**Product**
A tethered, wheeled crawler that carries a camera and lights through sewer pipes. We sell it from our catalogue to drain contractors and town utilities, who need pictures of joints and cracks without sending people in.

**What it must do**
- Work in round pipes from DN400 to DN1000, and bring the camera to the pipe's centre line from DN400 to DN600.
- Look straight ahead and square at any point of the wall; turn the view by 90° within 4 s.
- Cover the full range of camera height within 10 s, and hold any height without power.
- Show the way back when reversing.
- Drive at 30 m/min or more, steer, and climb a 30° ramp.
- Pull 100 m of tether, with up to 80 N of drag on a level, drained pipe.
- Pass over 30 mm of grit in the invert.

**Limits**
- Length up to 800 mm, to turn into the pipe from a 1 m manhole.
- Mass up to 25 kg.
- IP68 at 10 m of water; -20 to +50 °C; grit, grease and sewage.
- A stuck crawler is pulled out backwards with 1,960 N (200 kg).

**What it connects to**
- Our existing reel: 60 V DC, 150 W mean draw.
- The tether ends in a six-pin plug for an M20 x 1.5 bulkhead socket. Its strain cord has a hook.

**Service**
- Wheels change on site with one hand key.
- Worn shaft seals and a damaged camera head change without opening the hull.

**Business**
- 200 a year.
- A premium product: a crawler lost or flooded on site costs the customer far more than a better part.
- We are a small precision machine shop. There is tooling money for two simple moulds at most, and a few fitters assemble everything by hand.

# The design

## What the pipe and the ramp ask for

I take x to the rear and z up from the floor under the wheels, with zero under the middle axle.

- **Camera height.** With 280 mm over the tyres, the pipe's centre lies √(R² − 140²) above the contact line: 143 mm in DN400 and 265 mm in DN600.
- **Ramp.** My mass budget is 20 kg, but the groups add up to 22: hull with drives 11.1, wheels and axles 6.4, lift and head 4.5. On 30° that is 22 × 9.81 × 0.5 = 108 N.
- **Recovery.** 1,960 N goes into the rear wall, not into covers or wheels.
- **Water.** 10 m is 1 bar. Hull and head hold dry nitrogen at 0.5 bar, so seals see 0.5 bar either way at 20 °C and a falling reading warns of a leak. At +50 °C the gas reaches 1.5 × 323 / 293 − 1 = 0.65 bar, over the 0.5 usual for plain gas seals: I must fill less or fit pressure seals there.

## Choices that set the layout

| Question | Chosen | Alternative | Why it loses |
|---|---|---|---|
| Drive | one motor per side, geared to three axles | one equal motor per end wheel | two motors end to end fill 326 of the bay's 350 mm; a second pair alongside needs 84 mm of width, and there are 67 |
| Gears between axles | three idlers like the axle gears | one large idler | 115.5 mm across, in a hull 72 high |
| Height | parallelogram links | single-stage mast under the camera | 122 mm of travel plus some 40 of guide, standing on the belly at 34, puts the camera at 196; DN400 needs 143 |
| View | endless roll, then tilt | pan and tilt | following a joint round the pipe needs both axes moving together; with roll it needs one |

## Six wheels, four on the floor

The end wheels are 152 mm. At a 150 mm pitch a third pair of that size would collide, so the middle wheels are 102 mm. They hang 25 mm above a level floor and the belly is at 34, so on a crest under its middle a driven wheel touches before the hull. On the flat only four wheels scrub when the crawler skids round. At a friction of 0.6 a turn on the spot needs 0.6 × 108 N × 0.79 × 0.076 m = 3.9 N m per side.

Each 42 mm gear motor gives 6 N m at 70 rpm. Mitre gears leave 5.7 N m at the middle axle. Module 1.5 gears with 25 teeth step 37.5 mm, and four steps make the pitch. With 2% lost in each of four meshes, both sides push with 2 × 5.7 × 0.92 / 0.076 = 138 N, against 108 on the ramp.

At the 10.5 N m peak, one gear's teeth carry 560 N, or 560 / (7 × 1.5 × 0.34) = 157 MPa. Quenched and tempered 42CrMo4 takes about 200, even with the idlers' reversed bending. The mitre teeth, at 815 / (6 × 1.29 × 0.35) = 301 MPa, stay under the 430 or so of case-hardened steel. Each axle runs in two 6001 bearings, one on either side of its gear. A steady carries the nose of each motor shaft, so its mitre gear runs between two bearings.

## Lifting the head and holding it

Links of 194 mm swing from 4.5° to 84.5° and keep the head level. The camera axis moves from 124 to 302 mm.

At the low end the torque is 3.7 kg × 9.81 × 0.193 m, plus 0.8 for the links: 7.8 N m. A 1.2 N m gear motor through a 28:1 worm at 32% efficiency gives 10.8; I rate it at 10. The worm's lead angle is just under 5°, so at rest it locks without a brake. The bronze wheel sits on a tolerance ring that slips at 16 N m, so a blow on the head doesn't break teeth: at 910 / (12 × 1.25 × 0.35) = 173 MPa they stay under the bronze's 300. Two polyurethane buffers catch the lower links. A potentiometer on the shaft itself still reads true after a slip.

## A head that rolls, tilts and survives a knock

Both axes use a 20 mm gear motor of 0.2 N m at 15 rpm and a 3:1 train: 0.55 N m at 30°/s. I estimate 0.3 N m of seal drag on the roll axis. Each last wheel is gripped between steel faces under disc springs and set to slip at 1 N m.

The roll spindle runs in two 6804 bearings, 16.5 mm between centres. The camera box hangs in a fork on two trunnions and tilts 90° each way. Six lamp boards carry twelve 3 W LEDs, four boards in front and two below the rear camera. Every window goes in from the dry side, so the gas presses it on its O-ring down to 5 m of water; deeper, the part behind it backs it. A steel loop leads the camera at every height.

## Nine shaft ends through the wall

Six axles, two lift shaft ends and the roll spindle each have two lip seals back to back: one faces the water, one the gas. They run on hardened, ground lands and come out from outside. The trunnions turn slowly and seal on X-rings.

## Pieces for a shop without castings

| Pieces | Material | Process | What it asks of the shape |
|---|---|---|---|
| Hull, covers, carrier, light block, fork, camera box | aluminium 6061-T6 | milled, black anodised | pockets with cutter radii, open to a face |
| Rims, hubs, bead ring | aluminium 6061-T6 | turned, drilled | round forms, axial holes |
| Axles, lift shaft, spindle | stainless 420 | turned, seal lands hardened and ground | plain lands |
| Axle gears, idlers, worm | 42CrMo4 | turned; gears hobbed, worm threaded | run-out for the tool |
| Links, loop, lug and clutch plates | stainless 304 | laser-cut; loop rolled | flat blanks |
| Collar, neck, trunnions, sleeves | stainless 303 | turned | steps that a tool reaches from one end or the other |
| Head gears | brass C360 | turned, hobbed | flat discs |
| Brackets, steady, motor plate, lamp seats | aluminium 6061-T6 | milled, left bare | blocks from bar |
| Shaft spacers | acetal | turned | plain rings |
| Tray, heat spreader, top plate, wire cover | aluminium 5052-H32 | laser-cut | flat blanks |
| Tyres | natural rubber | compression moulded | draft; the two moulds |

At 200 a year no casting tool pays for itself. Motors, mitre gears, worm wheel, bearings, seals, springs, cameras, glass, connectors, slip ring and warning label are bought.

## Power and signals

A quarter-brick converter makes 24 V from the tether's 60. A modem sends both cameras' pictures up the tether. A coiled cable with a sealed plug at each end climbs from deck to carrier. A twelve-way slip ring passes the roll axis, and the camera's lead runs through the hollow trunnion.

## Building and servicing

1. Slide the axles with gears and bearings into the hull, add the idlers, shim, close the side covers, press in the seals.
2. Fit the motors on their brackets, then the tray with its boards.
3. Build the lift drive into the top cover, plug its leads, screw it down from below.
4. Build the head, hang it on the links, plug the coiled cable, fill with gas.
5. Fit loop and wheels.

A wheel comes off with one M6 screw. The fork and camera come off as one after two set screws; a blind-mate plug parts with them, and the head is then refilled with gas.

## Check against the brief

- **DN400 to DN1000:** the body fits DN400: its wheels need 317 mm, and the lowered head ends 150 mm below the crown. Lighting at DN1000 is to be tested.
- **Centre line, DN400 to DN600:** met, 124 to 302 mm against 143 to 265.
- **View:** 90° in 3 s, met. Endless roll and ±90° tilt reach the whole wall, but the loop's legs hide two narrow strips beside the invert: missed there. A second camera height shows them a few degrees off square; is that enough for you, or must I find another guard for the camera before release? Above about DN665 the camera stays below the centre and, in DN1000, sees the side walls up to 21° off square: missed there too. Curing that before release takes links some 180 mm longer, which make the crawler some 900 mm long against the 800 allowed; do you accept the slant instead, as you ask for the centre line only up to DN600?
- **Height:** met, 80° at 9.2°/s takes 8.7 s; the worm locks at rest, but may creep when shaken: to be tested, with a motor brake if it does.
- **Reversing view:** met by the rear camera and lamps.
- **Speed:** met, 70 rpm × π × 0.152 m = 33 m/min.
- **Steering and 30° ramp:** torque suffices, with 30 N over on the ramp for seal drag and rolling. The ramp needs a friction of 0.58 on wet concrete, and at a sharp foot the loop, 42 mm up and well ahead of the wheels, touches first and has to slide up: to be tested, with a grippier tread or a skid under the loop as the cure.
- **80 N of tether drag:** torque suffices; needs a friction of 0.37 on the level. To be tested; 3 kg of ballast would bring it to 0.33.
- **30 mm of grit:** clearance met, grip to be tested. In DN1000 the invert lies 20 mm below the wheels' contact line, so the grit stands 10 mm above it; the middle wheels hang at 25 and the belly at 34.
- **Length:** met, 725 mm from loop to tow eye.
- **Mass:** met by estimate, 22 kg, though over my own budget.
- **IP68 at 10 m, and -20 to +50 °C:** to be tested. I estimate the control board at about 80 °C in the hottest case, 5 below the usual rating: too little on an estimate, so it needs parts for 105 °C.
- **Grit, grease and sewage:** missed as drawn. Natural rubber swells in grease, so the tyres need a nitrile compound; bare aluminium rims and 303 steel corrode in sewage and need anodising and 316. Seal wear in grit is to be tested.
- **1,960 N pull:** met in line with the pipe, by an eye bolt rated for 230 kg in the solid end of the hull. It bears less at a slant, so the manual calls for a guide roller for the cord in the manhole.
- **Reel connection:** the M20 x 1.5 socket fits. The cord's hook goes in the tow eye, 25 mm wide inside; what size is the hook? Pulling 80 N at 0.56 m/s is 45 W, or about 90 W at the motors if half is lost; lamps take up to 36 and cameras and modem 7; with converter loss that is close to 150 W, so the mean draw is to be tested, and the lamps dimmed if it is over. Peaks reach 260 W; can your reel give that?
- **Service:** met; one key for the wheels, and seals and head from outside, with a refill of gas afterwards.
- **Cost:** not costed.

Trade-offs I accept:
- Flooded, the crawler presses on the floor with only about 121 N, so full tether drag would need a friction of 0.66.
- These wheels need a bore of about 317 mm; DN300 would take small wheels all round.
- Twelve idlers are many parts.
- The lift has no counterbalance.
- Both head clutches depend on friction and must be set on a gauge.

One risk I don't accept: there is no explosion protection, so pipes must be vented and tested for gas first. Gas can still flow in later, so the manual and a steel label on the crawler's roof call for venting and gas monitoring as long as it runs, with the reel's stop button pressed at any alarm, and bar it from pipes classed as explosion zones. The risk stays open: are your customers' sewers classed so? Then the crawler needs certified protection, which the model lacks. The label is 104 by 18 mm, which takes four lines of 3 mm letters, and is glued in the roof's channel, whose edges stand 1 mm above it and keep scrapes off. The model shows it blank; its wording is in the parts list. The model has neither cure for the camera's view: it has the steel loop and the 194 mm links.

design.py (build123d, millimetres) builds the pieces and their assembly, and ends with product, the parts list, where each made piece names the folder of its shop programs. Its other words: bodies: what moves as one, the first standing still; joins: how the copies of a body hold; joints: a tree, each at 0 in the pose drawn; loops: pins that close a linkage; couples: gears, screws, belts and cables; rolls: how it runs on the floor; cables: drawn only; order: each copy with the way it comes from, and how far; show: about six seconds of the product at work; along: threaded on before the wire is fixed; yearly: how many are made in a year; spec: the ratings, loads, sizes and flows of such a product; drives: what moves each axis; tools: tool points with their payload. Part 1 of 4:

FILE: design.py
"""Six-wheel sewer inspection crawler with a parallelogram lift, light block and roll and tilt camera.

The camera looks toward -x; the left side is -y. Housings of the chassis have their origin on the floor under the
middle axle, those of the head on the roll axis at the back of the light block, round pieces on their own axis.
"""
import math

from build123d import *


# ---------------------------------------------------------------- chassis
AXLE_Z, AXLE_PITCH = 76, 150
AXLES = (-AXLE_PITCH, 0, AXLE_PITCH)
SIDES = (-1, 1)
BELLY, JOINT = 34, 106  # underside of the hull, and the face that the top cover sits on
HULL_X, HULL_Y = 190, 48
BAY_X, BAY_Y, FLOOR, BAY_R = 175, 33.5, 46, 8.5  # motor bay
SILL_X, SILL = 160, 54  # thick ends of the floor
LEDGE_X, TRAY_Z, TRAY_T = 183, 98, 3
SIDE_SHELF = (62, 148, 3)  # from, to and width of the shelf beside each motor; the tray lies on it in thermal paste
RIB_X, RIB_Z = 13, 50  # stop for the motor brackets
COVER_SCREWS = [(s * x, t * 41) for x in (21, 94, 171) for s in SIDES for t in SIDES]  # from below
COVER_SCREW_SEAT = 57
COVER_DOWELS = [(40, 41), (135, -41)]
NOSE_X, NOSE_Y, NOSE_TOP = -198, 60, 110
NOSE_SEAM, NOSE_NOTCH = (31, 1.5, 0.5), (23, 2.5)  # place, width and depth; half width and depth
NOSE_SCREWS = [(s * 38, z) for s in SIDES for z in (41, 98)]
LUG_X, LUG_Y, LUG_W, LUG_TOP = -212, 52, 14, 88
LUG_PLATE, LUG_PLATE_AT, LUG_PITCH = (9, 29, 3), (-205, 71), 20
LUG_SCREWS = [(LUG_PLATE_AT[0], LUG_PLATE_AT[1] + s * LUG_PITCH / 2) for s in SIDES]
LOOP_TIP, LOOP_Z, LOOP_H, LOOP_T = -490, 47, 10, 4
LOOP_TAB = (-210.5, -199.5, 87)  # upright ends of the loop inside the lugs
SOCKET, VALVE, EYE = (-20, 80), (22, 80), (0, 47)  # y and z on the rear wall

# ---------------------------------------------------------------- wheel drive
MODULE, TEETH = 1.5, 25
GEAR_PITCH = MODULE * TEETH
IDLERS = [k * GEAR_PITCH for k in (-3, -2, -1, 1, 2, 3)]
GEAR_Y, GEAR_W, IDLER_W = 48.5, 7, 8
INNER_BEARING_Y, OUTER_BEARING_Y, CHAMBER_Y, SEAL_Y = 36, 56.4, 57, 66
AXLE_SHIM, AXLE_FLOAT = 0.5, 0.1  # the shim is picked from 0.1 to 1 to leave this float
AXLE_SEAT = 28.01  # H7; both bearings are pressed on their axle at the bench, and their outer rings slide into hull and side cover
OUTER_SEAT_Y = OUTER_BEARING_Y + 8 + AXLE_FLOAT + AXLE_SHIM
WATER_SEAL_W, GAS_SEAL_W, ROLL_GAS_SEAL_W = 6, 4, 5  # two seals stand back to back on each shaft: one faces the water, one the gas
CHAMBER_R, AXLE_THREAD = 21, 12.2
SIDE_X, SIDE_Y, SIDE_FLANGE_Y, SIDE_LEDGE, SIDE_BEVEL = 186, 63, 53, 100, 5
BOSS_D, BOSS_Y = 36, SEAL_Y + GAS_SEAL_W + WATER_SEAL_W
SIDE_ROW = (-160, -112, -56, 0, 56, 112, 160)
SIDE_TOP_SCREWS = [(x, AXLE_Z + 27) for x in SIDE_ROW]
SIDE_SUNK_SCREWS = [(x, AXLE_Z - 27) for x in SIDE_ROW] + [(s * 180, AXLE_Z) for s in SIDES]
SIDE_DOWELS = [(s * 181, 56) for s in SIDES]
KEY_Y, CROSS_PIN_Y, HUB_Y, AXLE_END = 50, 79.5, 77, 97
MITRE_TEETH, MITRE_BACK, MITRE_FACE = 20, 25, 6
MOTOR_MITRE_BORE, AXLE_MITRE_BORE = (8, 5.4), (10, 4)  # diameter, and the keyway's floor or the flat from the axis
MOTOR_KEY, MOTOR_KEY_AT, MOTOR_SHOULDER = (3, 12), (2.2, 13.5), 10  # the key's floor from the axis, and its middle from the motor's flange
MITRE_SHIM = 1  # between the shaft's shoulder and the mitre gear; it is picked from 0.5 to 1.5 to set the mesh
STEADY, STEADY_TOP = (19, 35), 86  # carries the noses of both motor shafts
STEADY_SEAT, STEADY_SEAT_DEPTH, STEADY_BEARING_W = 16.01, 6, 5  # H7; the outer ring slides in it, and stays 0.5 off its floor
STEADY_SCREWS = [(s * 4.5, -s * 10) for s in SIDES]
MOTOR_X, MOTOR_Y, MOTOR_PCD = 32, 8, 35
MOTOR_D, MOTOR_GEAR, MOTOR_CAN, MOTOR_ENCODER, MOTOR_SHAFT = 42, 50, 66, 15, 28
MOTOR_SHAFT_D = 7.98  # 8 f7
BRACKET_T, BRACKET_HEEL, BRACKET_FOOT = 6, 50, 52
BRACKET_SCREWS = [(-19.5, -27), (-19.5, 27), (-43, 25)]
TRAY_SCREWS = [(s * 179, t * 22) for s in SIDES for t in SIDES] + [(s * (MOTOR_X - BRACKET_T / 2), s * MOTOR_Y) for s in SIDES]

# ---------------------------------------------------------------- wheels
LARGE = dict(d=152, w=46, y=140, face=105, barrel=97, hollow=70, circle=82, screws=16, lugs=26, tread=5.5)
SMALL = dict(d=102, w=36, y=105, face=72, barrel=65, hollow=50, circle=57.5, screws=8, lugs=20, tread=4.5)
WHEELS = {-AXLE_PITCH: LARGE, 0: SMALL, AXLE_PITCH: LARGE}
RIM_FLANGE, DISH_D, DISH, WEB, RIM_BREAK = 3, 52, 10, 5, 0.4
HUB_CIRCLE, HUB_SCREWS, HUB_NOSE, HUB_FLANGE = 37, 6, 5, 8
FLUTES, FLUTE_D, FLUTE_DEPTH = 8, 12, 2  # key the tyre to the rim

# ---------------------------------------------------------------- top cover
FLANGE_TOP, DECK, ROOF, CEILING = 112, 132, 167, 163.5
DECK_X, STEP_X, TAIL_X = -177, 14, 178
FRONT_Y, REAR_Y = 33, 45
SLOPE = (-118, -45, 60)  # foot, crest, blend radius
STRIP_X, STRIP_Y, STRIP_H, STRIP_TIP = (-148, 82), 20, 1.5, (13, 14)  # the tip's half width, and the length of its taper
CHANNEL_X, CHANNEL_Y, PLATE_WINDOW = -28, 10, (41, 72)  # the channel in the strip, and the window of the top plate
GAS_LABEL, GAS_LABEL_X = (104, 18, 0.5), 27  # lies in the channel, below its edges
DECK_SOCKET_X, DECK_SOCKET_Z, DECK_SOCKET_SEAT, DECK_SOCKET_H = -99, 136.5, 29, 7  # the seat takes a socket spanner
BUFFER, BUFFERS = (15, 20), [(-118, s * 41) for s in SIDES]  # hard polyurethane; the lower links come down on them at the end of the stroke
DECK_CEILING, THROAT_Y, PAD_Z = 129.5, 17, 146
LAMP_HOUSE_T, LAMP_HOUSE_SEAT, LAMP_HOUSE_ROOM = 16, 15, 7
REAR_LAMP, REAR_CAMERA_Z, REAR_WIRE_Z, REAR_GLASS_D, REAR_APERTURE, REAR_RING_D = (16, 130), 150.5, 140.5, 19, 11, 15
LAMP_HOUSE_SCREWS = [(s * y, z) for s in SIDES for y, z in ((38, 130), (18.5, 158))]
REAR_CAMERA_SCREWS = [(s * 7.5, REAR_CAMERA_Z) for s in SIDES]

# ---------------------------------------------------------------- lift
LIFT = (-17, 124)  # x and z of the lift shaft
PIVOT_STEP = (20, 32)  # from the lower to the upper link
LINK, LINK_ANGLE, LINK_LOW, LINK_SWING = 194, 51.5, 4.5, 80
LINK_Y, LINK_T, LINK_EYE, SQUARE = 42, 5, 10, 8
UPPER_FOOT = (LIFT[0] + PIVOT_STEP[0], LIFT[1] + PIVOT_STEP[1])
LOWER_TOP = (LIFT[0] - LINK * math.cos(math.radians(LINK_ANGLE)), LIFT[1] + LINK * math.sin(math.radians(LINK_ANGLE)))
UPPER_TOP = (LOWER_TOP[0] + PIVOT_STEP[0], LOWER_TOP[1] + PIVOT_STEP[1])
WORM_MODULE, WORM_D, WHEEL_TEETH, WHEEL_W, WORM_LENGTH, HOB_OVERSIZE = 1.25, 14.5, 28, 12, 24, 3
LEAD_ANGLE = math.degrees(math.asin(WORM_MODULE / WORM_D))
WORM_LEAD = math.pi * WORM_MODULE / math.cos(math.radians(LEAD_ANGLE))
WORM_Z = LIFT[1] + (WHEEL_TEETH * WORM_LEAD / math.pi + WORM_D) / 2
WORM_FRONT, WORM_REAR, WORM_SEATS, WORM_SEAT_DEPTH = -38, 34, (19.01, 21.01), 5.8  # both outer rings slide in their seats
WORM_SHIM, WORM_FLOAT = 0.5, 0.03  # the shim under the motor plate is picked from 0.1 to 1 to leave 0 to 0.05 of float
WORM_END, WORM_BORE, WORM_PILOT = WORM_REAR - WORM_SHIM - WORM_FLOAT, (6.02, 2.52, 9), (5, 12)  # the D bore: diameter, flat from the axis, depth
WORM_BRACKET_Z, WORM_BRACKET_Y, MOTOR_PLATE_T = (136, 162.5), 16.5, 6
WORM_BRACKET_SCREWS = [(x, s * y) for x, y in ((-50, 9), (28, 25)) for s in SIDES]
MOTOR_PLATE_SCREWS = [(s * 13.3, WORM_Z + t * 10.7) for s in SIDES for t in SIDES]
LIFT_MOTOR_D, LIFT_MOTOR_L, LIFT_MOTOR_PCD, LIFT_MOTOR_BOSS, LIFT_MOTOR_SHAFT, LIFT_MOTOR_SEAT = 28, 92, 22, 16, 15, 3.2
POT_FLAT, PIVOT_PLAY = 6.3, 0.4
WHEEL_HUB_Y, CLUTCH_Y, CLUTCH_ROOT = -15, (-10.5, 1.5), 12.5  # the worm wheel slips on a tolerance ring at 16 N m
LIFT_BEARING_Y, LIFT_SEAT, LIFT_SEAL_Y, POT_Y, POT_SCREW = 18, 20.99, 23, 10, (3, 13)

# ---------------------------------------------------------------- carrier and light block
HEAD = (-148, 261)  # x and z of the head's origin
CARRIER_PIVOTS = [(x - HEAD[0], z - HEAD[1]) for x, z in (LOWER_TOP, UPPER_TOP)]
CARRIER_Y, CARRIER_BACK, CARRIER_Z, CARRIER_TAIL, CARRIER_SOCKET_Z = 33, 22, (-19, 63), 57, 15.5
CARRIER_ROOM_Y, CARRIER_SOCKET_H = 16, 4
CARRIER_SCREWS = [(s * 20, z) for s in SIDES for z in (-8, 22)]
CARRIER_DOWELS, LAMP_COVER_DOWELS, HEAD_VALVE_Z = [(s * 20, 43) for s in SIDES], [(s * 35, s * 47) for s in SIDES], -1.5
BLOCK_T, LAMP_COVER_T, LOBE_H, LAMP_FLOOR = 18, 9, 1.5, -12.5
LAMP_FACE = -BLOCK_T - LAMP_COVER_T
LAMP = (18, 43)
LAMPS = [(s * LAMP[0], t * LAMP[1]) for s in SIDES for t in SIDES]
# Every window goes in from the dry side, and the gas presses it on an O-ring in a lip of its housing
GLASS_T, GLASS_PLAY, LIP = 3, 0.1, 2.9
WINDOW, WINDOW_R, APERTURE, APERTURE_BEVEL = (20, 29), 8, (13, 22), 1
LAMP_BOARD, LAMP_HOLES, LAMP_PADS = (15, 28), 11, (5, 7.5)
LAMP_COVER_SCREWS = [(s * y, t * z) for y, z in ((32, 63.5), (13, 65), (30.2, 21)) for s in SIDES for t in SIDES]
LAMP_SEAT_T, LAMP_SEAT_H = 6, 10  # a seat's bed brings the LEDs up to the window, and its rails back the window
# The lamps' wires leave through their seats; the lower ones run under a cover, in channels below the floor of the gear room
WIRE_Y, WIRE_HOLE, WIRE_EXIT_Z, WIRE_CHANNEL, LINK_CHANNEL_DEPTH = LAMP[0] - LAMP_PADS[0], 3, -9, (3.2, 9), 4
WIRE_COVER, WIRE_COVER_Z, WIRE_COVER_T, WIRE_COVER_SCREWS = (34, 17), -20, 1, [(s * 6, -25.5) for s in SIDES]
COLLAR_D, COLLAR_FRONT, COLLAR_FLANGE, COLLAR_EARS, EAR_R = 49, -54, 4, 29, 4
NECK_D, SPINDLE_FLANGE_D, SPINDLE_FLANGE_T, SPINDLE_CIRCLE, SPINDLE_END = 34, 48, 10, 42, -7.5
NECK_BEAD = (36, 3)
NECK_BACK, NECK_STEP, SPINDLE_NOSE, NECK_SCREW_X, NECK_SEAL_X = COLLAR_FRONT - 0.5, -69, -80, -61, -72.5  # the head plugs on the spindle
# The head's socket is locked in the spindle's nose and its plug is screwed into the neck, so that they mate as the head goes on
HEAD_SOCKET, SOCKET_FLAT, SOCKET_SCREW_X = (-79.8, -67.8), 4.4, -76.7
NECK_TIP, NECK_BORE, PLUG_FLANGE, PLUG_SCREWS = -96, 8, (15, 1.5), [(s * 5.8, 0) for s in SIDES]
LAND_D, NOSE_D, SPINDLE_BORE, DIMPLE_R, STATOR_END = 22, 19, 10, 9, -20.5
ROLL_BEARINGS, ROLL_SEAT, TILT_SEAT = (-42.5, -26), 31.99, 14.99
SPINDLE_SEAT = 19.99  # 20 g6; the spindle is pushed through its bearings by hand, and shoulder and circlip hold it
FINE_MODULE, PINION_TEETH, HEAD_WHEEL_TEETH, TILT_IDLER_TEETH, FINE_W = 0.8, 17, 51, 45, 3
ROLL_IDLER_Z = FINE_MODULE * (HEAD_WHEEL_TEETH + PINION_TEETH) / 2
ROLL_MOTOR_Z = ROLL_IDLER_Z + FINE_MODULE * PINION_TEETH
ROLL_GEAR_X, ROLL_MOTOR_X, ROLL_ROOM = -16, -8, (33, -6)
# Slip clutches: the roll and the tilt wheel are each gripped on both faces by steel that turns with the shaft, under disc springs.
# A nut sets each to slip at 1 N m on a torque gauge, and is then locked; as drawn (410 N and 590 N) they give that at a friction of 0.1
ROLL_SPRING, TILT_SPRING = (20.4, 31.7, 0.4, 0.6), (10.2, 20, 0.8, 1.05)  # bore, outside, thickness, fitted height; 1.1 and 1.35 free
ROLL_SPRINGS, PLATE_T, ROLL_CLIP_X = 5, 1, ROLL_BEARINGS[1] + 7
ROLL_PLATE, TILT_PLATE = (32, 20.02, 9.3), (22, 10.02, 4.2)  # outside, bore, and the shaft's flat from the axis
ROLL_NUT, TILT_NUT = (20, 1, 3), (10, 0.5, 2)  # thread, pitch, height
ROLL_WHEEL_X, ROLL_RELIEF = ROLL_CLIP_X + 1.2 + PLATE_T, (26, 0.5)
ROLL_SPRING_X = ROLL_WHEEL_X + FINE_W + PLATE_T
ROLL_NUT_X = ROLL_SPRING_X + (ROLL_SPRINGS - 1) * ROLL_SPRING[2] + ROLL_SPRING[3]
HEAD_MOTOR_D, HEAD_MOTOR_L, HEAD_MOTOR_HOLES, HEAD_MOTOR_SHAFT = 20, 48, 7.5, 8
PINION_BORE = (4.04, 1.52)  # diameter, and the flat from the axis

# ---------------------------------------------------------------- fork and camera
FORK_BACK, FORK_STEP, FORK_TIP, TILT_X = -93, -157, -247, -205
FORK_Y, ARM_Y, ARM_FLOOR, ARM_Z, FORK_Z, FORK_COVER_T, FORK_SCREW_SEAT = 35.5, 27.5, 31.5, 31, 37, 4, 5
FORK_SCREWS = [(x, s * z) for x, z in ((-243, 17), (-191, 27.8), (-116.5, 33.5), (-96.8, 23)) for s in SIDES]
TILT_IDLER_X = TILT_X + FINE_MODULE * (HEAD_WHEEL_TEETH + TILT_IDLER_TEETH) / 2
TILT_MOTOR_X = TILT_IDLER_X + FINE_MODULE * (TILT_IDLER_TEETH + PINION_TEETH) / 2
TILT_MOTOR_Y, TILT_GEAR_Y, FORK_ROOM, TILT_STUB = 27, 32, (-153, -104), 6
SLEEVE_D, SLEEVE_FLANGE, SLEEVE_NOSE, SLEEVE_SEAL_Y, SLEEVE_RING_Y = 20, (22, 1), 23.5, 25.35, 29  # holds bearing and seal of a trunnion
X_RING_GROOVE, RING_GROOVE = (13.2, 2.1), (0.75, 1.4)  # root diameter and width; depth and width for 1 mm cord
TRUNNION_D, TRUNNION_SHOULDER, TRUNNION_RING_Y, TRUNNION_FLAT, CLUTCH_FACE = 8, 23, 14.3, 3.4, (22, 33)
TRUNNION_NOSE, TRUNNION_STEP, TRUNNION_CONE, TRUNNION_BORE = 7, 17, 0.4, 3.5  # the O-ring seals in a smaller bore beyond the set screw's hole
TILT_NUT_Y, TRUNNION_END, COVER_POCKET = TILT_GEAR_Y + FINE_W + TILT_SPRING[3], 38.35, (24, 3.2)
INDEX_X, INDEX_MAGNET, INDEX_SWITCH_Y = 20, (5, 3), 29  # marks straight ahead; from the tilt axis
HEAD_BOARD, HEAD_BOARD_Y, HEAD_BOARD_HOLES = (46, 42), 28, (18.5, 18)
CAMERA_Y, CAMERA_Z, CAMERA_FRONT, CAMERA_BACK, BEZEL_T = 27, 33, -40, 33, 10  # from the tilt axis
CAMERA_ROOM, CAMERA_REAR_ROOM, MODULE_SEAT, MODULE_HOLES, TRUNNION_SCREW_Y = (19.5, 22), (14, 12), -6.5, 14, 19.5
BEZEL_SCREWS = [(s * 22, t * 28) for s in SIDES for t in SIDES]
OPENING_D, OPENING_DEPTH, CAMERA_APERTURE, BEZEL_NOTCH = 48, 4, 36, (3.5, 3)  # the notch's radius and depth
GLASS_D, GLASS_RING_D = 44, 41

# ---------------------------------------------------------------- electrics
BOARD_T, SPACER_H, POWER_SPACER_H = 1.6, 5, 4
BOARD_Z, POWER_Z = TRAY_Z + TRAY_T + SPACER_H, TRAY_Z + TRAY_T + POWER_SPACER_H
CONTROL_BOARD, CONTROL_X, CONTROL_HOLES = (120, 62), 100, (55, 26.5)
SPREADER, SPREADER_AT, SPREADER_T, SPREADER_SCREWS = (78, 32), (97, 13), 4, [(82, 22), (112, 22)]  # under the control board's three bridges
JUNCTION_BOARD, JUNCTION_HOLES, JUNCTION_SPACER_H = (30, 26), [(s * 11.5, 0) for s in SIDES], 6
JUNCTION_PLUGS = {"slip ring": (0, -9.7), "roll motor": (9, 9.7), "upper lamps": (-11, 9.7), "lower lamps": (-11, -9.7)}
POWER_BOARD, POWER_X, POWER_HOLES = (58, 48), -136, (25, 20)
BRICK, BRICK_X, BRICK_HOLES = (58, 37, 13), -72, (23.5, 13)
MODEM, MODEM_X, MODEM_HOLES = (66, 40, 8), 108, (29, 16)
CABLE_CLIPS = [(x, y) for x in (-25, -4) for y in (-22, 19)]  # keep the looms off the worm wheel
CONTROL_PLUGS = {"supply": (-54, 0), "left motor": (-53, 14.5), "potentiometer": (-55, -14.5), "head": (-32, -26), "lift motor": (44, -2),
                 "right motor": (44, 15), "modem": (51, -16), "rear lamps": (55, -3)}
POWER_PLUGS = {"tether": (22, -8), "converter": (22, 8)}
HEAD_PLUGS = {"slip ring": (18, 0), "tilt motor": (3, -11), "camera": (-18, -9), "index": (-18, 0)}
INLINE, LOOM_LINK, CAMERA_LINK = (7, 24), (-72, -6), (130, 152)  # in-line plugs: size, place on the converter, place in the top cover

PITCHES = {2: 0.4, 2.5: 0.45, 3: 0.5, 4: 0.7, 5: 0.8, 6: 1, 8: 1, 10: 1.5, 12: 1.5, 16: 1.5, 20: 1.5}
CLEAR = {2: 2.4, 2.5: 2.9, 3: 3.4, 4: 4.5, 5: 5.5, 6: 6.6}
GROOVES = {1.5: (2.1, 1.1), 2: (2.7, 1.5)}  # cord: width and depth of its groove
X, Y, Z = "XYZ"


# ================================================================ sketches and features
def across(axis, at):
    """The sketch plane square to an axis. Its coordinates are y, z for X; x, z for Y; x, y for Z."""
    return {X: Plane.YZ.offset(at), Y: Plane.XZ.offset(-at), Z: Plane.XY.offset(at)}[axis]


def outline(*corners):
    """A closed wire through corners (u, v) or (u, v, radius)."""
    points, runs = [Vector(c[0], c[1]) for c in corners], []
    for k, corner in enumerate(corners):
        here, radius = points[k], corner[2] if len(corner) > 2 else 0
        back, on = (points[k - 1] - here).normalized(), (points[(k + 1) % len(points)] - here).normalized()
        half = math.acos(max(-1, min(1, back.dot(on)))) / 2
        if radius:
            middle = here + (back + on).normalized() * (radius / math.sin(half) - radius)
            runs.append([here + back * (radius / math.tan(half)), middle, here + on * (radius / math.tan(half))])
        else:
            runs.append([here])
    edges = []
    for run, following in zip(runs, runs[1:] + runs[:1]):
        if len(run) == 3:
            edges.append(Edge.make_three_point_arc(*run))
        if (run[-1] - following[0]).length > 1e-6:
            edges.append(Edge.make_line(run[-1], following[0]))
    return Wire(edges)


def shape(*corners):
    return Face(outline(*corners))


def rect(u0, u1, v0, v1, radius=0):
    return shape((u0, v0, radius), (u1, v0, radius), (u1, v1, radius), (u0, v1, radius))


def centred(size, at=(0, 0), radius=0):
    return rect(at[0] - size[0] / 2, at[0] + size[0] / 2, at[1] - size[1] / 2, at[1] + size[1] / 2, radius)


def disc(d, at=(0, 0)):
    return Face(Wire.make_circle(d / 2, Plane(origin=(*at, 0))))


def about_u(*half):
    """Corners on one side of the u axis, followed by their mirror images."""
    return [*half, *((c[0], -c[1], *c[2:]) for c in reversed(half))]


def about_v(*half):
    return [*half, *((-c[0], *c[1:]) for c in reversed(half))]


def grid(half, at=(0, 0)):
    return [(at[0] + s * half[0], at[1] + t * half[1]) for s in SIDES for t in SIDES]


def circle_of(d, count, start=0, at=(0, 0)):
    turns = [math.radians(start + 360 * k / count) for k in range(count)]
    return [(at[0] + d / 2 * math.cos(a), at[1] + d / 2 * math.sin(a)) for a in turns]


def pad(axis, start, end, *sketches, mode=Mode.ADD):
    """Extrudes sketches along an axis from start to end."""
    way = Vector(*(int(axis == a) for a in "XYZ")) * (1 if end > start else -1)
    return extrude([across(axis, start) * sketch for sketch in sketches], abs(end - start), dir=way, mode=mode)


def pocket(axis, start, end, *sketches):
    pad(axis, start, end, *sketches, mode=Mode.SUBTRACT)


def holes(axis, start, end, d, spots=((0, 0),)):
    pocket(axis, start, end, *(disc(d, spot) for spot in spots))


def tapped(axis, start, end, size, spots=((0, 0),)):
    """Blind threads from start to end, drilled three pitches deeper."""
    holes(axis, start, end + math.copysign(3 * PITCHES[size], end - start), size - PITCHES[size], spots)
    holes(axis, start, end, size, spots)


def sunk(axis, start, seat, end, size, head, spots):
    """Clearance holes from start to end, counterbored as far as the seat."""
    holes(axis, start, end, CLEAR[size], spots)
    holes(axis, start, seat, head, spots)


def lead_in(axis, at, inward, d, spots=((0, 0),), size=0.4, angle=45):
    """Chamfers the mouths of bores."""
    depth = size / math.tan(math.radians(angle))
    for spot in spots:
        mouth = across(axis, at).from_local_coords(spot)
        add(Solid.make_cone(d / 2 + size, d / 2, depth, Plane(mouth, z_dir=[inward * (axis == a) for a in "XYZ"])), mode=Mode.SUBTRACT)


def groove(axis, at, inward, path, cord):
    """The groove for an O-ring that lies along a path in a face."""
    width, depth = GROOVES[cord]
    pocket(axis, at, at + inward * depth, Face(path.offset_2d(width / 2), [path.offset_2d(-width / 2)]))


def turned(*steps, mode=Mode.ADD):
    """Revolves a half section of (diameter, z) about z."""
    revolve(Plane.XZ * shape(*((d / 2, *rest) for d, *rest in steps)), Axis.Z, mode=mode)


def ring_cut(inside, outside, middle, width):
    """A groove round z."""
    turned((inside, middle - width / 2), (outside, middle - width / 2), (outside, middle + width / 2), (inside, middle + width / 2), mode=Mode.SUBTRACT)


def rim_at(part, axis, at):
    """The outer edges of the largest flat face at that level."""
    faces = [f for f in part.faces().filter_by(getattr(Axis, axis)) if abs(getattr(f.center(), axis) - at) < 1e-4]
    return max(faces, key=lambda f: f.area).outer_wire().edges()


def flank(module, teeth, backlash):
    """(radius, half angle) of a 20 degree involute tooth from root to tip."""
    pitch, pressure = module * teeth / 2, math.radians(20)
    base, root, tip = pitch * math.cos(pressure), pitch - 1.25 * module, pitch + module
    half = (math.pi * module - backlash * 2) / (4 * pitch) + math.tan(pressure) - pressure
    start = max(base, root)
    radii = [start + (tip - start) * f for f in (0, 0.13, 0.36, 0.66, 1)]
    points = [(r, half - math.tan(math.acos(base / r)) + math.acos(base / r)) for r in radii]
    return [(root, points[0][1])] * (root < base) + points


def gear(module, teeth, backlash):
    """The outline of a spur gear with a tooth on +u."""
    side, edges = flank(module, teeth, backlash), []
    at = lambda r, a: Vector(r * math.cos(a), r * math.sin(a))
    for k in range(teeth):
        a, pitch = 2 * math.pi * k / teeth, 2 * math.pi / teeth
        up, down = [at(r, a - h) for r, h in side], [at(r, a + h) for r, h in side]
        for points in (up, down):
            edges += [Edge.make_line(*points[:2])] * (len(points) == 6)
            edges += [Edge.make_three_point_arc(*points[-5:-2]), Edge.make_three_point_arc(*points[-3:])]
        edges.append(Edge.make_three_point_arc(up[-1], at(side[-1][0], a), down[-1]))
        edges.append(Edge.make_three_point_arc(down[0], at(side[0][0], a + pitch / 2), at(side[0][0], a + pitch - side[0][1])))
    return Face(Wire(edges))


def hexagon(flats):
    return shape(*circle_of(flats / math.cos(math.pi / 6), 6))


# ================================================================ outlines that two pieces share
def hull_seal():
    return centred((2 * (LEDGE_X + 3.3), 2 * (BAY_Y + 2.8)), radius=9).outer_wire()


def side_seal():
    return centred((2 * (AXLE_PITCH + CHAMBER_R + 2.2), 2 * (CHAMBER_R + 2.2)), (0, AXLE_Z), CHAMBER_R + 2.2).outer_wire()


def lamp_house_seal():
    return outline(*about_v((33.5, 117, 7), (33.5, 143, 7), (14, 143, 4), (14, 162.5, 7)))


def carrier_seal():
    return rect(-26, 26, CARRIER_Z[0] + 3.5, CARRIER_Z[1] - 3, 8).outer_wire()


def block_outline():
    return shape(*about_v(*about_u((5, 64, 4.5), (11, 69, 4), (38, 69, 9), (38, 36, 6), (33, 28, 6))[::-1]))


def block_seal():
    return outline(*about_v(*about_u((31, 60, 7), (31, 31, 6), (26.5, 25, 6))[::-1]))


def fork_outline():
    return shape(*about_u((FORK_TIP, ARM_Z, 8), (FORK_STEP, ARM_Z, 4.5), (FORK_STEP + FORK_Z - ARM_Z, FORK_Z, 5), (FORK_BACK, FORK_Z, 8)))


def fork_seal():
    return rect(TILT_X - 26, FORK_ROOM[1] + 2.2, -24.2, 24.2, 9).outer_wire()


def bezel_seal():
    return centred((GLASS_D + 4.4, 2 * CAMERA_ROOM[1] + 5), radius=8).outer_wire()


def window_seal():
    return centred((WINDOW[0] - 3, WINDOW[1] - 3), radius=WINDOW_R).outer_wire()


def wire_cover_outline(play=0):
    return centred((WIRE_COVER[0] + 2 * play, WIRE_COVER[1] + 2 * play), (0, WIRE_COVER_Z), 4 + play)


def d_shape(d, flat):
    return disc(d) - rect(flat, d, -d, d)


def ring_path(d):
    return disc(d).outer_wire()


def lamp_screws(lamps, upright=True):
    return [(y + s * LAMP_HOLES * (not upright), z + s * LAMP_HOLES * upright) for y, z in lamps for s in SIDES]


def lamp_openings(front, back, lamps, turn=0):
    """For each lamp a bevelled aperture, a lip with an O-ring groove, and behind it the room for window and seat."""
    inward = 1 if back > front else -1
    lip = front + inward * LIP
    for place in (Pos(*spot) * Rot(0, 0, turn) for spot in lamps):
        mouth = centred([size + 2 * APERTURE_BEVEL for size in APERTURE], radius=6 + APERTURE_BEVEL)
        loft([across(X, front) * place * mouth, across(X, front + inward * APERTURE_BEVEL) * place * centred(APERTURE, radius=6)], ruled=True, mode=Mode.SUBTRACT)
        pocket(X, front, lip, place * centred(APERTURE, radius=6))
        pocket(X, back, lip, place * centred([size + 0.4 for size in WINDOW], radius=WINDOW_R + 0.2))
        groove(X, lip, -inward, place * window_seal(), 1.5)


REAR_LAMPS = [(s * REAR_LAMP[0], REAR_LAMP[1]) for s in SIDES]
REAR_LAMP_WIRES = [(y + s * LAMP_PADS[1], z + LAMP_PADS[0]) for y, z in REAR_LAMPS for s in SIDES]
REAR_GLASS_X = LAMP_HOUSE_T - LIP - GLASS_PLAY - GLASS_T
JUNCTION_SCREWS = [(y, CARRIER_SOCKET_Z + z) for y, z in JUNCTION_HOLES]
AXLE_SPOTS = [(x, AXLE_Z) for x in AXLES]
IDLER_SPOTS = [(x, AXLE_Z) for x in IDLERS]
CONTROL_SCREWS, POWER_SCREWS = grid(CONTROL_HOLES, (CONTROL_X, 0)), grid(POWER_HOLES, (POWER_X, 0))
BOARD_SCREWS = CONTROL_SCREWS + POWER_SCREWS
BRICK_SCREWS = grid(BRICK_HOLES, (BRICK_X, 0))
MODEM_SCREWS = grid(MODEM_HOLES, (MODEM_X, 0))
COLLAR_SCREWS = circle_of(2 * COLLAR_EARS, 6, 30)
SPINDLE_SCREWS = circle_of(SPINDLE_CIRCLE, 6, 30)
SLIP_RING_SCREWS = circle_of(18, 3, 30)
HEAD_BOARD_X = sum(FORK_ROOM) / 2
HEAD_BOARD_SCREWS = grid(HEAD_BOARD_HOLES, (HEAD_BOARD_X, 0))


# ================================================================ chassis
def bay_end(end):
    """Corners round the rear half of the motor bay, with its shelf."""
    start, stop, width = SIDE_SHELF
    return [(x, y, BAY_R) for x, y in ((end, -BAY_Y), (end, BAY_Y), (stop, BAY_Y), (stop - 8, BAY_Y - width), (start + 8, BAY_Y - width), (start, BAY_Y))]


def half_turned(corners):
    return [(-x, -y, r) for x, y, r in corners]


def make_hull():
    floor = [*bay_end(SILL_X), (RIB_X, BAY_Y, BAY_R), (RIB_X, -BAY_Y, BAY_R)]
    with BuildPart() as hull:
        pad(Z, BELLY, JOINT, centred((2 * HULL_X, 2 * HULL_Y), radius=3))
        pocket(Z, JOINT, TRAY_Z, centred((2 * LEDGE_X, 2 * BAY_Y), radius=BAY_R))
        for level, end in ((SILL, BAY_X), (RIB_Z, SILL_X)):
            pocket(Z, JOINT, level, shape(*bay_end(end), *half_turned(bay_end(end))))
        pocket(Z, JOINT, FLOOR, shape(*floor), shape(*half_turned(floor)))
        groove(Z, JOINT, -1, hull_seal(), 2)
        sunk(Z, BELLY, COVER_SCREW_SEAT, JOINT, 4, 8, COVER_SCREWS)
        holes(Z, JOINT, JOINT - 8, 4, COVER_DOWELS)
        tapped(Z, TRAY_Z, TRAY_Z - 6, 3, TRAY_SCREWS[:4])
        tapped(Z, RIB_Z, RIB_Z - 10.2, 4, STEADY_SCREWS)
        tapped(Z, FLOOR, FLOOR - 7.2, 4, [(s * x, s * y) for x, y in BRACKET_SCREWS for s in SIDES])
        tapped(Z, FLOOR, FLOOR - 5.5, 3, MODEM_SCREWS)
        for s in SIDES:
            face = s * HULL_Y
            holes(Y, face, s * BAY_Y, 22, [(0, AXLE_Z)])
            holes(Y, face, s * (INNER_BEARING_Y - 0.8), 22, AXLE_SPOTS)  # clears the inner rings
            holes(Y, face, s * INNER_BEARING_Y, AXLE_SEAT, AXLE_SPOTS)  # seats for 6001 bearings
            lead_in(Y, face, -s, AXLE_SEAT, AXLE_SPOTS)
            holes(Y, face, face - s * 10.5, 10, IDLER_SPOTS)
            holes(Y, face, face - s * 8, 4, SIDE_DOWELS)
            tapped(Y, face, face - s * 6.5, 3, SIDE_TOP_SCREWS + SIDE_SUNK_SCREWS)
        tapped(X, -HULL_X, 9 - HULL_X, 5, NOSE_SCREWS)
        holes(X, HULL_X, BAY_X - BAY_R, 20, [SOCKET])  # M20 x 1.5
        holes(X, HULL_X, BAY_X - BAY_R, 10, [VALVE])  # M10
        tapped(X, HULL_X, HULL_X - 19, 10, [EYE])
    return hull.part


def make_side_cover():
    """Closes the gear train and carries the outer bearings and seals; the same piece on both sides."""
    with BuildPart() as cover:
        pad(X, -SIDE_X, SIDE_X, shape((HULL_Y, BELLY), (SIDE_Y, BELLY), (SIDE_Y, SIDE_LEDGE - SIDE_BEVEL), (SIDE_Y - SIDE_BEVEL, SIDE_LEDGE),
                                      (SIDE_FLANGE_Y, SIDE_LEDGE), (SIDE_FLANGE_Y, JOINT), (HULL_Y, JOINT)))
        pad(Y, SIDE_Y - 1, BOSS_Y, *(disc(BOSS_D - 2, spot) for spot in AXLE_SPOTS))
        pocket(Y, HULL_Y, CHAMBER_Y, centred((2 * (AXLE_PITCH + CHAMBER_R), 2 * CHAMBER_R), (0, AXLE_Z), CHAMBER_R))
        pad(Y, CHAMBER_Y, GEAR_Y + 7.2, *(disc(11, spot) for spot in IDLER_SPOTS))  # keep the idlers' bearings on their pins
        groove(Y, HULL_Y, 1, side_seal(), 1.5)
        holes(Y, HULL_Y, OUTER_SEAT_Y, AXLE_SEAT, AXLE_SPOTS)  # seats for 6001 bearings
        holes(Y, BOSS_Y, SEAL_Y, 22, AXLE_SPOTS)  # seats for the seals, which are changed from outside
        holes(Y, HULL_Y, BOSS_Y, 19, AXLE_SPOTS)
        lead_in(Y, CHAMBER_Y, 1, AXLE_SEAT, AXLE_SPOTS)
        lead_in(Y, BOSS_Y, -1, 22, AXLE_SPOTS)
        holes(Y, HULL_Y, HULL_Y + 6, 4.05, SIDE_DOWELS)
        holes(Y, HULL_Y, SIDE_Y, CLEAR[3], SIDE_TOP_SCREWS)
        sunk(Y, SIDE_Y, SIDE_Y - 4, HULL_Y, 3, 6, SIDE_SUNK_SCREWS)
    return cover.part


def roof_line(lift=0):
    """The cover seen from the side: deck, slope and roof, raised by lift."""
    foot, crest, blend = SLOPE
    shift = lift * math.tan(math.atan2(ROOF - DECK, crest - foot) / 2)
    return shape((-HULL_X, JOINT), (HULL_X, JOINT), (HULL_X, ROOF + lift), (crest - shift, ROOF + lift, blend + lift),
                 (foot - shift, DECK + lift, blend - lift), (-HULL_X, DECK + lift))


def make_top_cover():
    with BuildPart() as strip:
        pad(Z, JOINT, ROOF + STRIP_H, shape(*about_u((STRIP_X[0], STRIP_TIP[0], 4), (STRIP_X[0] + STRIP_TIP[1], STRIP_Y, 10), (STRIP_X[1], STRIP_Y, 8))))
        pad(Y, -HULL_Y, HULL_Y, roof_line(STRIP_H), mode=Mode.INTERSECT)
    with BuildPart() as cover:
        pad(Z, JOINT, ROOF, shape(*about_u((DECK_X, FRONT_Y, 3), (STEP_X, FRONT_Y, 6.5), (STEP_X, REAR_Y, 3), (TAIL_X, REAR_Y, 3))))
        pad(Y, -HULL_Y, HULL_Y, roof_line(), mode=Mode.INTERSECT)
        roof = [f for f in cover.faces() if f.normal_at().Z > 0.5]
        fillet([e for f in roof for e in f.edges() if sum(e.is_same(o) for g in roof for o in g.edges()) == 1], 2)
        add(strip.part)
        pad(Z, JOINT, FLANGE_TOP, centred((2 * HULL_X, 2 * HULL_Y), radius=3))
        pocket(Z, ROOF + STRIP_H, ROOF, rect(CHANNEL_X, STRIP_X[1] + 2 * CHANNEL_Y, -CHANNEL_Y, CHANNEL_Y, 6.5))
        holes(Z, ROOF, DECK_SOCKET_Z, DECK_SOCKET_SEAT, [(DECK_SOCKET_X, 0)])
        holes(Z, ROOF, JOINT, 16, [(DECK_SOCKET_X, 0)])  # M16 x 1.5
        holes(Z, JOINT, JOINT + 6, 4.05, COVER_DOWELS)
        # rooms for the converter, the lift drive and the control board
        pocket(Z, JOINT, DECK_CEILING, rect(DECK_X + 6, -36, -27, 27, 6.5))
        pocket(Z, JOINT, PAD_Z, shape(*about_u((-60, THROAT_Y, 6.5), (20, THROAT_Y, 5), (20, BAY_Y, 6.5), (TAIL_X - 10, BAY_Y, 6.5))))
        pocket(Z, JOINT, CEILING, rect(-43, 50, -THROAT_Y, THROAT_Y, 6.5), rect(38, TAIL_X - 10, -BAY_Y, BAY_Y, 6.5))
        tapped(Z, PAD_Z, PAD_Z + 8, 4, WORM_BRACKET_SCREWS)
        holes(Z, JOINT, FLANGE_TOP, 4, [(x, y) for x, y in COVER_SCREWS if x < STEP_X] + BUFFERS)
        tapped(Z, JOINT, JOINT + 8, 4, [(x, y) for x, y in COVER_SCREWS if x > STEP_X])
        holes(Y, -FRONT_Y, FRONT_Y, 19, [LIFT])
        for s in SIDES:
            holes(Y, s * FRONT_Y, s * LIFT_BEARING_Y, LIFT_SEAT, [LIFT])  # seat for a 6801 bearing
            holes(Y, s * FRONT_Y, s * LIFT_SEAL_Y, 22, [LIFT])  # seat for the two seals
            lead_in(Y, s * FRONT_Y, -s, 22, [LIFT])
            tapped(Y, s * FRONT_Y, s * (FRONT_Y - 11), 5, [UPPER_FOOT])
            holes(Y, s * FRONT_Y, s * (FRONT_Y - 2.5), 8, [UPPER_FOOT])
            holes(Y, s * REAR_Y, s * FRONT_Y, 20, [UPPER_FOOT])  # spot face
        tapped(X, TAIL_X, TAIL_X - 6, 3, LAMP_HOUSE_SCREWS)
        tapped(X, TAIL_X, TAIL_X - 5, 2, lamp_screws(REAR_LAMPS, upright=False) + REAR_CAMERA_SCREWS)
        holes(X, TAIL_X, TAIL_X - 10, 4.5, [(0, REAR_WIRE_Z)])
        holes(X, TAIL_X, TAIL_X - 10, WIRE_HOLE, REAR_LAMP_WIRES)
    return cover.part


def make_top_plate():
    with BuildPart() as plate:
        pad(Z, 0, STRIP_H, shape(*about_u((0, 22, 2), (8, 36, 3), (26, 36, 3), (36, 17, 3), (76, 17, 3))))
        pocket(Z, 0, STRIP_H, rect(*PLATE_WINDOW, -CHANNEL_Y, CHANNEL_Y, 2))
    return plate.part


def make_lamp_house():
    """Holds the windows of the rear camera and of two rear lamps."""
    camera, lip = [(0, REAR_CAMERA_Z)], LAMP_HOUSE_T - LIP
    with BuildPart() as house:
        pad(X, 0, LAMP_HOUSE_T, shape(*about_v((42, 114, 6), (42, 146, 6), (23, 146, 4.5), (23, 166, 6))))
        fillet(rim_at(house, X, LAMP_HOUSE_T), 1.5)
        pocket(X, 0, LAMP_HOUSE_ROOM, Face(lamp_house_seal().offset_2d(-2.3)))
        groove(X, 0, 1, lamp_house_seal(), 1.5)
        lamp_openings(LAMP_HOUSE_T, 0, REAR_LAMPS, 90)
        holes(X, 0, lip, REAR_GLASS_D + 0.1, camera)
        holes(X, REAR_GLASS_X - 1, REAR_GLASS_X + 0.1, REAR_GLASS_D + 1, camera)  # DIN 472
        groove(X, lip, 1, Pos(*camera[0]) * ring_path(REAR_RING_D), 1.5)
        holes(X, lip, LAMP_HOUSE_T, REAR_APERTURE, camera)
        lead_in(X, LAMP_HOUSE_T, -1, REAR_APERTURE, camera, APERTURE_BEVEL)
        sunk(X, LAMP_HOUSE_T, LAMP_HOUSE_SEAT, 0, 3, 6.5, LAMP_HOUSE_SCREWS)
    return house.part


def make_nose_block():
    (seam, seam_w, seam_depth), (notch, notch_depth) = NOSE_SEAM, NOSE_NOTCH
    with BuildPart() as nose:
        pad(X, -HULL_X, NOSE_X, shape(*about_v((NOSE_Y, BELLY, 3), (NOSE_Y, NOSE_TOP, 3), (notch + notch_depth, NOSE_TOP), (notch, NOSE_TOP - notch_depth, 6.5))))
        pocket(X, NOSE_X, NOSE_X + seam_depth, *(rect(s * seam - seam_w / 2, s * seam + seam_w / 2, BELLY, NOSE_TOP) for s in SIDES))
        pad(X, NOSE_X, LUG_X, *(rect(s * LUG_Y - LUG_W / 2, s * LUG_Y + LUG_W / 2, BELLY + 3, LUG_TOP + 3, 3) for s in SIDES))
        pocket(X, LUG_X, NOSE_X, *(rect(s * (LUG_Y - LOOP_T / 2), s * (LUG_Y + LOOP_T / 2 + 0.4), LOOP_Z - 8, LUG_TOP + 1.5, 2.2) for s in SIDES))
        sunk(X, NOSE_X, NOSE_X + 3, -HULL_X, 5, 10, NOSE_SCREWS)
        for s in SIDES:
            holes(Y, s * NOSE_Y, s * LUG_Y, 7.5, LUG_SCREWS)  # the heads clamp the loop on the inner cheek
            holes(Y, s * LUG_Y, s * (LUG_Y - LUG_W / 2), CLEAR[4], LUG_SCREWS)
    return nose.part


LUG_PLATE_HOLES = [(0, s * LUG_PITCH / 2) for s in SIDES]


def make_lug_plate():
    """Lies on a lug's inner cheek and takes the loop's two screws."""
    with BuildPart() as plate:
        pad(Z, 0, LUG_PLATE[2], centred(LUG_PLATE[:2], radius=LUG_PLATE[0] / 2))
        holes(Z, 0, LUG_PLATE[2], 4, LUG_PLATE_HOLES)
    return plate.part


LOOP_CENTRE = LOOP_TIP + LUG_Y + LOOP_T / 2


def loop_leg():
    (front, back, top), bottom = LOOP_TAB, LOOP_Z - LOOP_H / 2
    return shape((LOOP_CENTRE, bottom), (back, bottom, 2), (back, top, 2), (front, top, 2), (front, bottom + LOOP_H, 2), (LOOP_CENTRE, bottom + LOOP_H))


def make_loop():
    centre, outer, bottom = LOOP_CENTRE, LUG_Y + LOOP_T / 2, LOOP_Z - LOOP_H / 2
    with BuildPart() as loop:
        with Locations((centre, 0, bottom)):
            Cylinder(outer, LOOP_H, align=(Align.CENTER, Align.CENTER, Align.MIN))
        holes(Z, bottom, bottom + LOOP_H, 2 * (outer - LOOP_T), [(centre, 0)])
        pocket(Z, bottom, bottom + LOOP_H, rect(centre, 0, -outer - 1, outer + 1))
        for s in SIDES:
            pad(Y, s * outer, s * (outer - LOOP_T), loop_leg())
        holes(Y, -outer, outer, CLEAR[4], LUG_SCREWS)
    return loop.part


def make_motor_bracket():
    """An angle that stands against the hull's rib."""
    face, half = -MOTOR_X, BAY_Y - 0.1
    with BuildPart() as bracket:
        pad(Z, FLOOR, BRACKET_FOOT, shape(*about_u((-BRACKET_HEEL, half, 3), (-RIB_X, half, BAY_R + 0.5))))
        pad(X, face, face + BRACKET_T, rect(-MOTOR_Y - 22, -MOTOR_Y + 22, BRACKET_FOOT, TRAY_Z))
        holes(X, face, face + BRACKET_T, 25.05, [(-MOTOR_Y, AXLE_Z)])
        holes(X, face, face + BRACKET_T, CLEAR[4], circle_of(MOTOR_PCD, 4, 45, (-MOTOR_Y, AXLE_Z)))
        holes(Z, FLOOR, BRACKET_FOOT, CLEAR[4], BRACKET_SCREWS)
        tapped(Z, TRAY_Z, TRAY_Z - 6, 3, [(face + BRACKET_T / 2, -MOTOR_Y)])
    return bracket.part


def make_steady():
    """Stands on the hull's rib between the mitre gears, so that each motor's gear runs between two bearings.

    The shafts line it up before its screws are tightened.
    """
    with BuildPart() as steady:
        pad(Z, RIB_Z, STEADY_TOP, centred(STEADY, radius=1))
        holes(Z, RIB_Z, STEADY_TOP, CLEAR[4], STEADY_SCREWS)
        for s in SIDES:
            face, spot = s * STEADY[0] / 2, [(s * MOTOR_Y, AXLE_Z)]
            holes(X, face, face - s * STEADY_SEAT_DEPTH, STEADY_SEAT, spot)  # seat for a 688 bearing
            holes(X, face, face - s * 7, 13, spot)
            lead_in(X, face, -s, STEADY_SEAT, spot)
    return steady.part

def make_tray():
    """Carries the boards above the motors and takes their heat and the converter's to the hull."""
    with BuildPart() as tray:
        pad(Z, 0, TRAY_T, centred((2 * LEDGE_X - 1, 2 * BAY_Y - 1), radius=BAY_R))
        pocket(Z, 0, TRAY_T, rect(161, 175, -22, 17, 4), rect(72, 135, -28, -15, 4), rect(-100, -55, 20, 29, 4))  # ways for the cables
        holes(Z, 0, TRAY_T, CLEAR[3], TRAY_SCREWS + SPREADER_SCREWS)
        holes(Z, 0, TRAY_T, 3, BOARD_SCREWS + BRICK_SCREWS)
    return tray.part


def make_heat_spreader():
    """Lies on the tray in thermal paste and reaches up to the gap pad under the control board."""
    with BuildPart() as spreader:
        pad(Z, 0, SPREADER_T, centred(SPREADER, SPREADER_AT, 3))
        holes(Z, 0, SPREADER_T, 3, SPREADER_SCREWS)
    return spreader.part


# ================================================================ wheel drive
def axle_outside():
    collar = GEAR_Y + GEAR_W
    return [(12, collar), (16, collar), (16, OUTER_BEARING_Y), (12, OUTER_BEARING_Y), (12, BOSS_Y), (11.96, BOSS_Y + 0.5),
            (11.96, AXLE_END - 1), (10.8, AXLE_END), (0, AXLE_END)]


def axle_features():
    pocket(X, 3.5, 6, centred((4, 10), (0, KEY_Y), 2))  # DIN 6885 keyway
    holes(X, -6, 6, 4, [(0, CROSS_PIN_Y)])
    for s in SIDES:
        lead_in(X, s * 6, -s, 4, [(0, CROSS_PIN_Y)], 0.5)  # spares the seals' lips
    tapped(Z, AXLE_END, AXLE_END - AXLE_THREAD, 6)


def make_axle():
    with BuildPart() as axle:
        turned((0, INNER_BEARING_Y), (11, INNER_BEARING_Y), (12, INNER_BEARING_Y + 0.5), *axle_outside())
        axle_features()
    return axle.part


def make_drive_axle():
    shoulder, (bore, flat) = MOTOR_Y + MITRE_BACK, AXLE_MITRE_BORE
    with BuildPart() as axle:
        turned((0, shoulder - 14), (bore - 1, shoulder - 14), (bore - 0.02, shoulder - 13.5), (bore - 0.02, shoulder), (11.4, shoulder), (12, shoulder + 0.3), *axle_outside())
        pocket(X, flat, 7, rect(-5, 5, shoulder - 14, shoulder))  # flat for the mitre gear
        axle_features()
    return axle.part


def make_axle_gear():
    hub = INNER_BEARING_Y + 8 - GEAR_Y
    with BuildPart() as wheel:
        pad(Z, 0, GEAR_W, gear(MODULE, TEETH, 0.06))
        pad(Z, 0, hub, disc(17))
        holes(Z, hub, GEAR_W, 12.02)
        lead_in(Z, GEAR_W, -1, 12.02, size=0.5)
        pocket(Z, hub, GEAR_W, rect(0, 7.8, -2, 2))  # DIN 6885 keyway
    return wheel.part


def make_idler():
    with BuildPart() as wheel:
        pad(Z, 0, IDLER_W, gear(MODULE, TEETH, 0.06))
        holes(Z, 0, IDLER_W, 19)
        holes(Z, 0, 7, 21.99)  # press seat for a 608 bearing
        lead_in(Z, 0, 1, 21.99)
    return wheel.part


def make_idler_pin():
    with BuildPart() as pin:
        turned((0, -9), (9, -9), (10.03, -8), (10.03, 0), (8, 0), (8, 6.5), (7, 7), (0, 7))
    return pin.part


# ================================================================ wheels; z = 0 is the outer face
def flutes(size):
    return circle_of(size["barrel"] + FLUTE_D - 2 * FLUTE_DEPTH, FLUTES, 180 / FLUTES)


def rim(size):
    back, edge = RIM_FLANGE - size["w"], RIM_BREAK
    with BuildPart() as wheel:
        turned((20, -DISH), (DISH_D - 4, -DISH), (DISH_D - 4, -6 - edge), (DISH_D - 4 + 2 * edge, -6), (DISH_D, -6), (DISH_D, -0.8), (DISH_D + 1.6, 0),
               (size["face"] - 1.6, 0), (size["face"], -0.8), (size["face"], edge - RIM_FLANGE), (size["face"] - 2 * edge, -RIM_FLANGE), (size["barrel"], -RIM_FLANGE),
               (size["barrel"], back + 1), (size["barrel"] - 2, back), (size["hollow"] + 2 * edge, back), (size["hollow"], back + edge), (size["hollow"], -DISH - WEB),
               (21, -DISH - WEB), (20, 0.5 - DISH - WEB))
        holes(Z, -RIM_FLANGE, back, FLUTE_D, flutes(size))
        holes(Z, 0, back, CLEAR[3], circle_of(HUB_CIRCLE, HUB_SCREWS))
        tapped(Z, back, back + 6, 3, circle_of(size["circle"], size["screws"]))
    return wheel.part


def bead_ring(size):
    """Clamps the tyre against the rim's flange."""
    lip = size["circle"] + 9
    with BuildPart() as ring:
        turned((size["hollow"], 0), (size["face"], 0), (size["face"], -4.2), (size["face"] - 1.6, -5), (lip, -5), (lip, -3), (size["hollow"], -3))
        holes(Z, 0, -3, CLEAR[3], circle_of(size["circle"], size["screws"]))
    return ring.part


def hub(size):
    """Slips on the axle, over its cross pin, and is held by one screw."""
    back, seat, bottom = HUB_Y - size["y"], -DISH - WEB, AXLE_END - size["y"]
    with BuildPart() as part:
        turned((CLEAR[6], -HUB_NOSE), (18.4, -HUB_NOSE), (19.96, -HUB_NOSE - 0.8), (19.96, seat), (46, seat), (47, seat - 0.5), (47, seat - HUB_FLANGE),
               (26, seat - HUB_FLANGE), (26, back + 0.5), (25, back), (13, back), (12, back + 0.5), (12, bottom), (CLEAR[6], bottom))
        holes(Z, seat, seat - HUB_FLANGE, 3, circle_of(HUB_CIRCLE, HUB_SCREWS))
        pocket(Z, back, CROSS_PIN_Y + 2.5 - size["y"], rect(-14, 14, -2.05, 2.05))
    return part.part


def tyre_blank(size):
    """The tyre without its grooves; z = 0 is its middle. Bore, ribs and beads are drawn a little into rim and ring."""
    half, bead = size["w"] / 2, size["w"] / 2 - RIM_FLANGE + 0.3
    with BuildPart() as blank:
        section = about_u((size["barrel"] - 0.6, bead), (size["face"] + 0.4, bead), (size["face"] + 0.4, half), (size["d"] - 3, half, 4))
        turned(*section[:4], (size["d"], 0), *section[4:])  # the crown is the mould's draft
        pad(Z, -bead, bead, *(disc(FLUTE_D + 0.6, spot) for spot in flutes(size)))
    return blank.part


def tyre_grooves(size, side):
    """The grooves that run in from one shoulder, past the middle; those of the two sides alternate."""
    half, pitch = size["w"] / 2, math.pi * size["d"] / size["lugs"]
    section = shape(*about_v((0.13 * pitch, -4 * side), (0.15 * pitch, 7 * side), (0.22 * pitch, 10 * side), (0.25 * pitch, (half + 1) * side)))
    with BuildPart() as one:
        pad(X, size["d"] / 2 - size["tread"], size["d"] / 2 + 1, section)
    return [Rot(0, 0, 360 * (k + (side > 0) / 2) / size["lugs"]) * one.part for k in range(size["lugs"])]


def tyre(size):
    with BuildPart() as part:
        add(tyre_blank(size))
        add(tyre_grooves(size, 1) + tyre_grooves(size, -1), mode=Mode.SUBTRACT)
    return part.part


def make_large_rim():
    return rim(LARGE)


def make_small_rim():
    return rim(SMALL)


def make_large_bead_ring():
    return bead_ring(LARGE)


def make_small_bead_ring():
    return bead_ring(SMALL)


def make_long_hub():
    return hub(LARGE)


def make_short_hub():
    return hub(SMALL)


def make_large_tyre():
    return tyre(LARGE)


def make_small_tyre():
    return tyre(SMALL)


# ================================================================ lift; a link lies along x from its foot, and bows toward +y
def link_end(x, way):
    """Corners that close a link with a round eye."""
    return [(x + way * LINK_EYE, -way * LINK_EYE, LINK_EYE), (x + way * LINK_EYE, way * LINK_EYE, LINK_EYE)]


def make_lower_link():
    with BuildPart() as link:
        pad(Z, 0, LINK_T, shape(*link_end(0, -1), (16, -LINK_EYE, 30), (36, -5.5, 60), (110, 1.5, 200), (156, 0.5, 80), (LINK - 6, -LINK_EYE, 20),
                                *link_end(LINK, 1), (LINK - 4, LINK_EYE, 15), (164, 16.5, 80), (96, 15.5, 200), (28, LINK_EYE, 100)))
        pocket(Z, 0, LINK_T, centred((SQUARE, SQUARE)))
        holes(Z, 0, LINK_T, 10, [(LINK, 0)])
    return link.part


def make_upper_link():
    with BuildPart() as link:
        pad(Z, 0, LINK_T, shape(*link_end(0, -1), (4, -LINK_EYE, 12), (16, -5, 20), (LINK - 17, -3.5, 20), (LINK - 4, -LINK_EYE, 12),
                                *link_end(LINK, 1), (LINK - 3, LINK_EYE, 15), (170, 14.5, 60), (24, LINK_EYE, 100)))
        holes(Z, 0, LINK_T, 10, [(0, 0), (LINK, 0)])
    return link.part


def make_pivot_sleeve():
    """Spigot, spacer and journal of a link's pivot; z = 0 lies on the housing."""
    gap = LINK_Y - FRONT_Y - 1.05
    end = gap + 1 + LINK_T + PIVOT_PLAY
    with BuildPart() as sleeve:
        turned((5.2, -2), (7.4, -2), (7.98, -1.7), (7.98, 0), (19, 0), (19, gap - 0.6), (17.8, gap), (7.96, gap), (7.96, end - 0.35), (7.3, end), (5.2, end))
    return sleeve.part


def make_shaft_spacer():
    """Keeps grit off the lift shaft's seal."""
    length = LINK_Y - FRONT_Y - 0.3
    with BuildPart() as spacer:
        turned((12.1, 0), (23, 0), (23, length - 1), (21, length), (12.1, length))
    return spacer.part
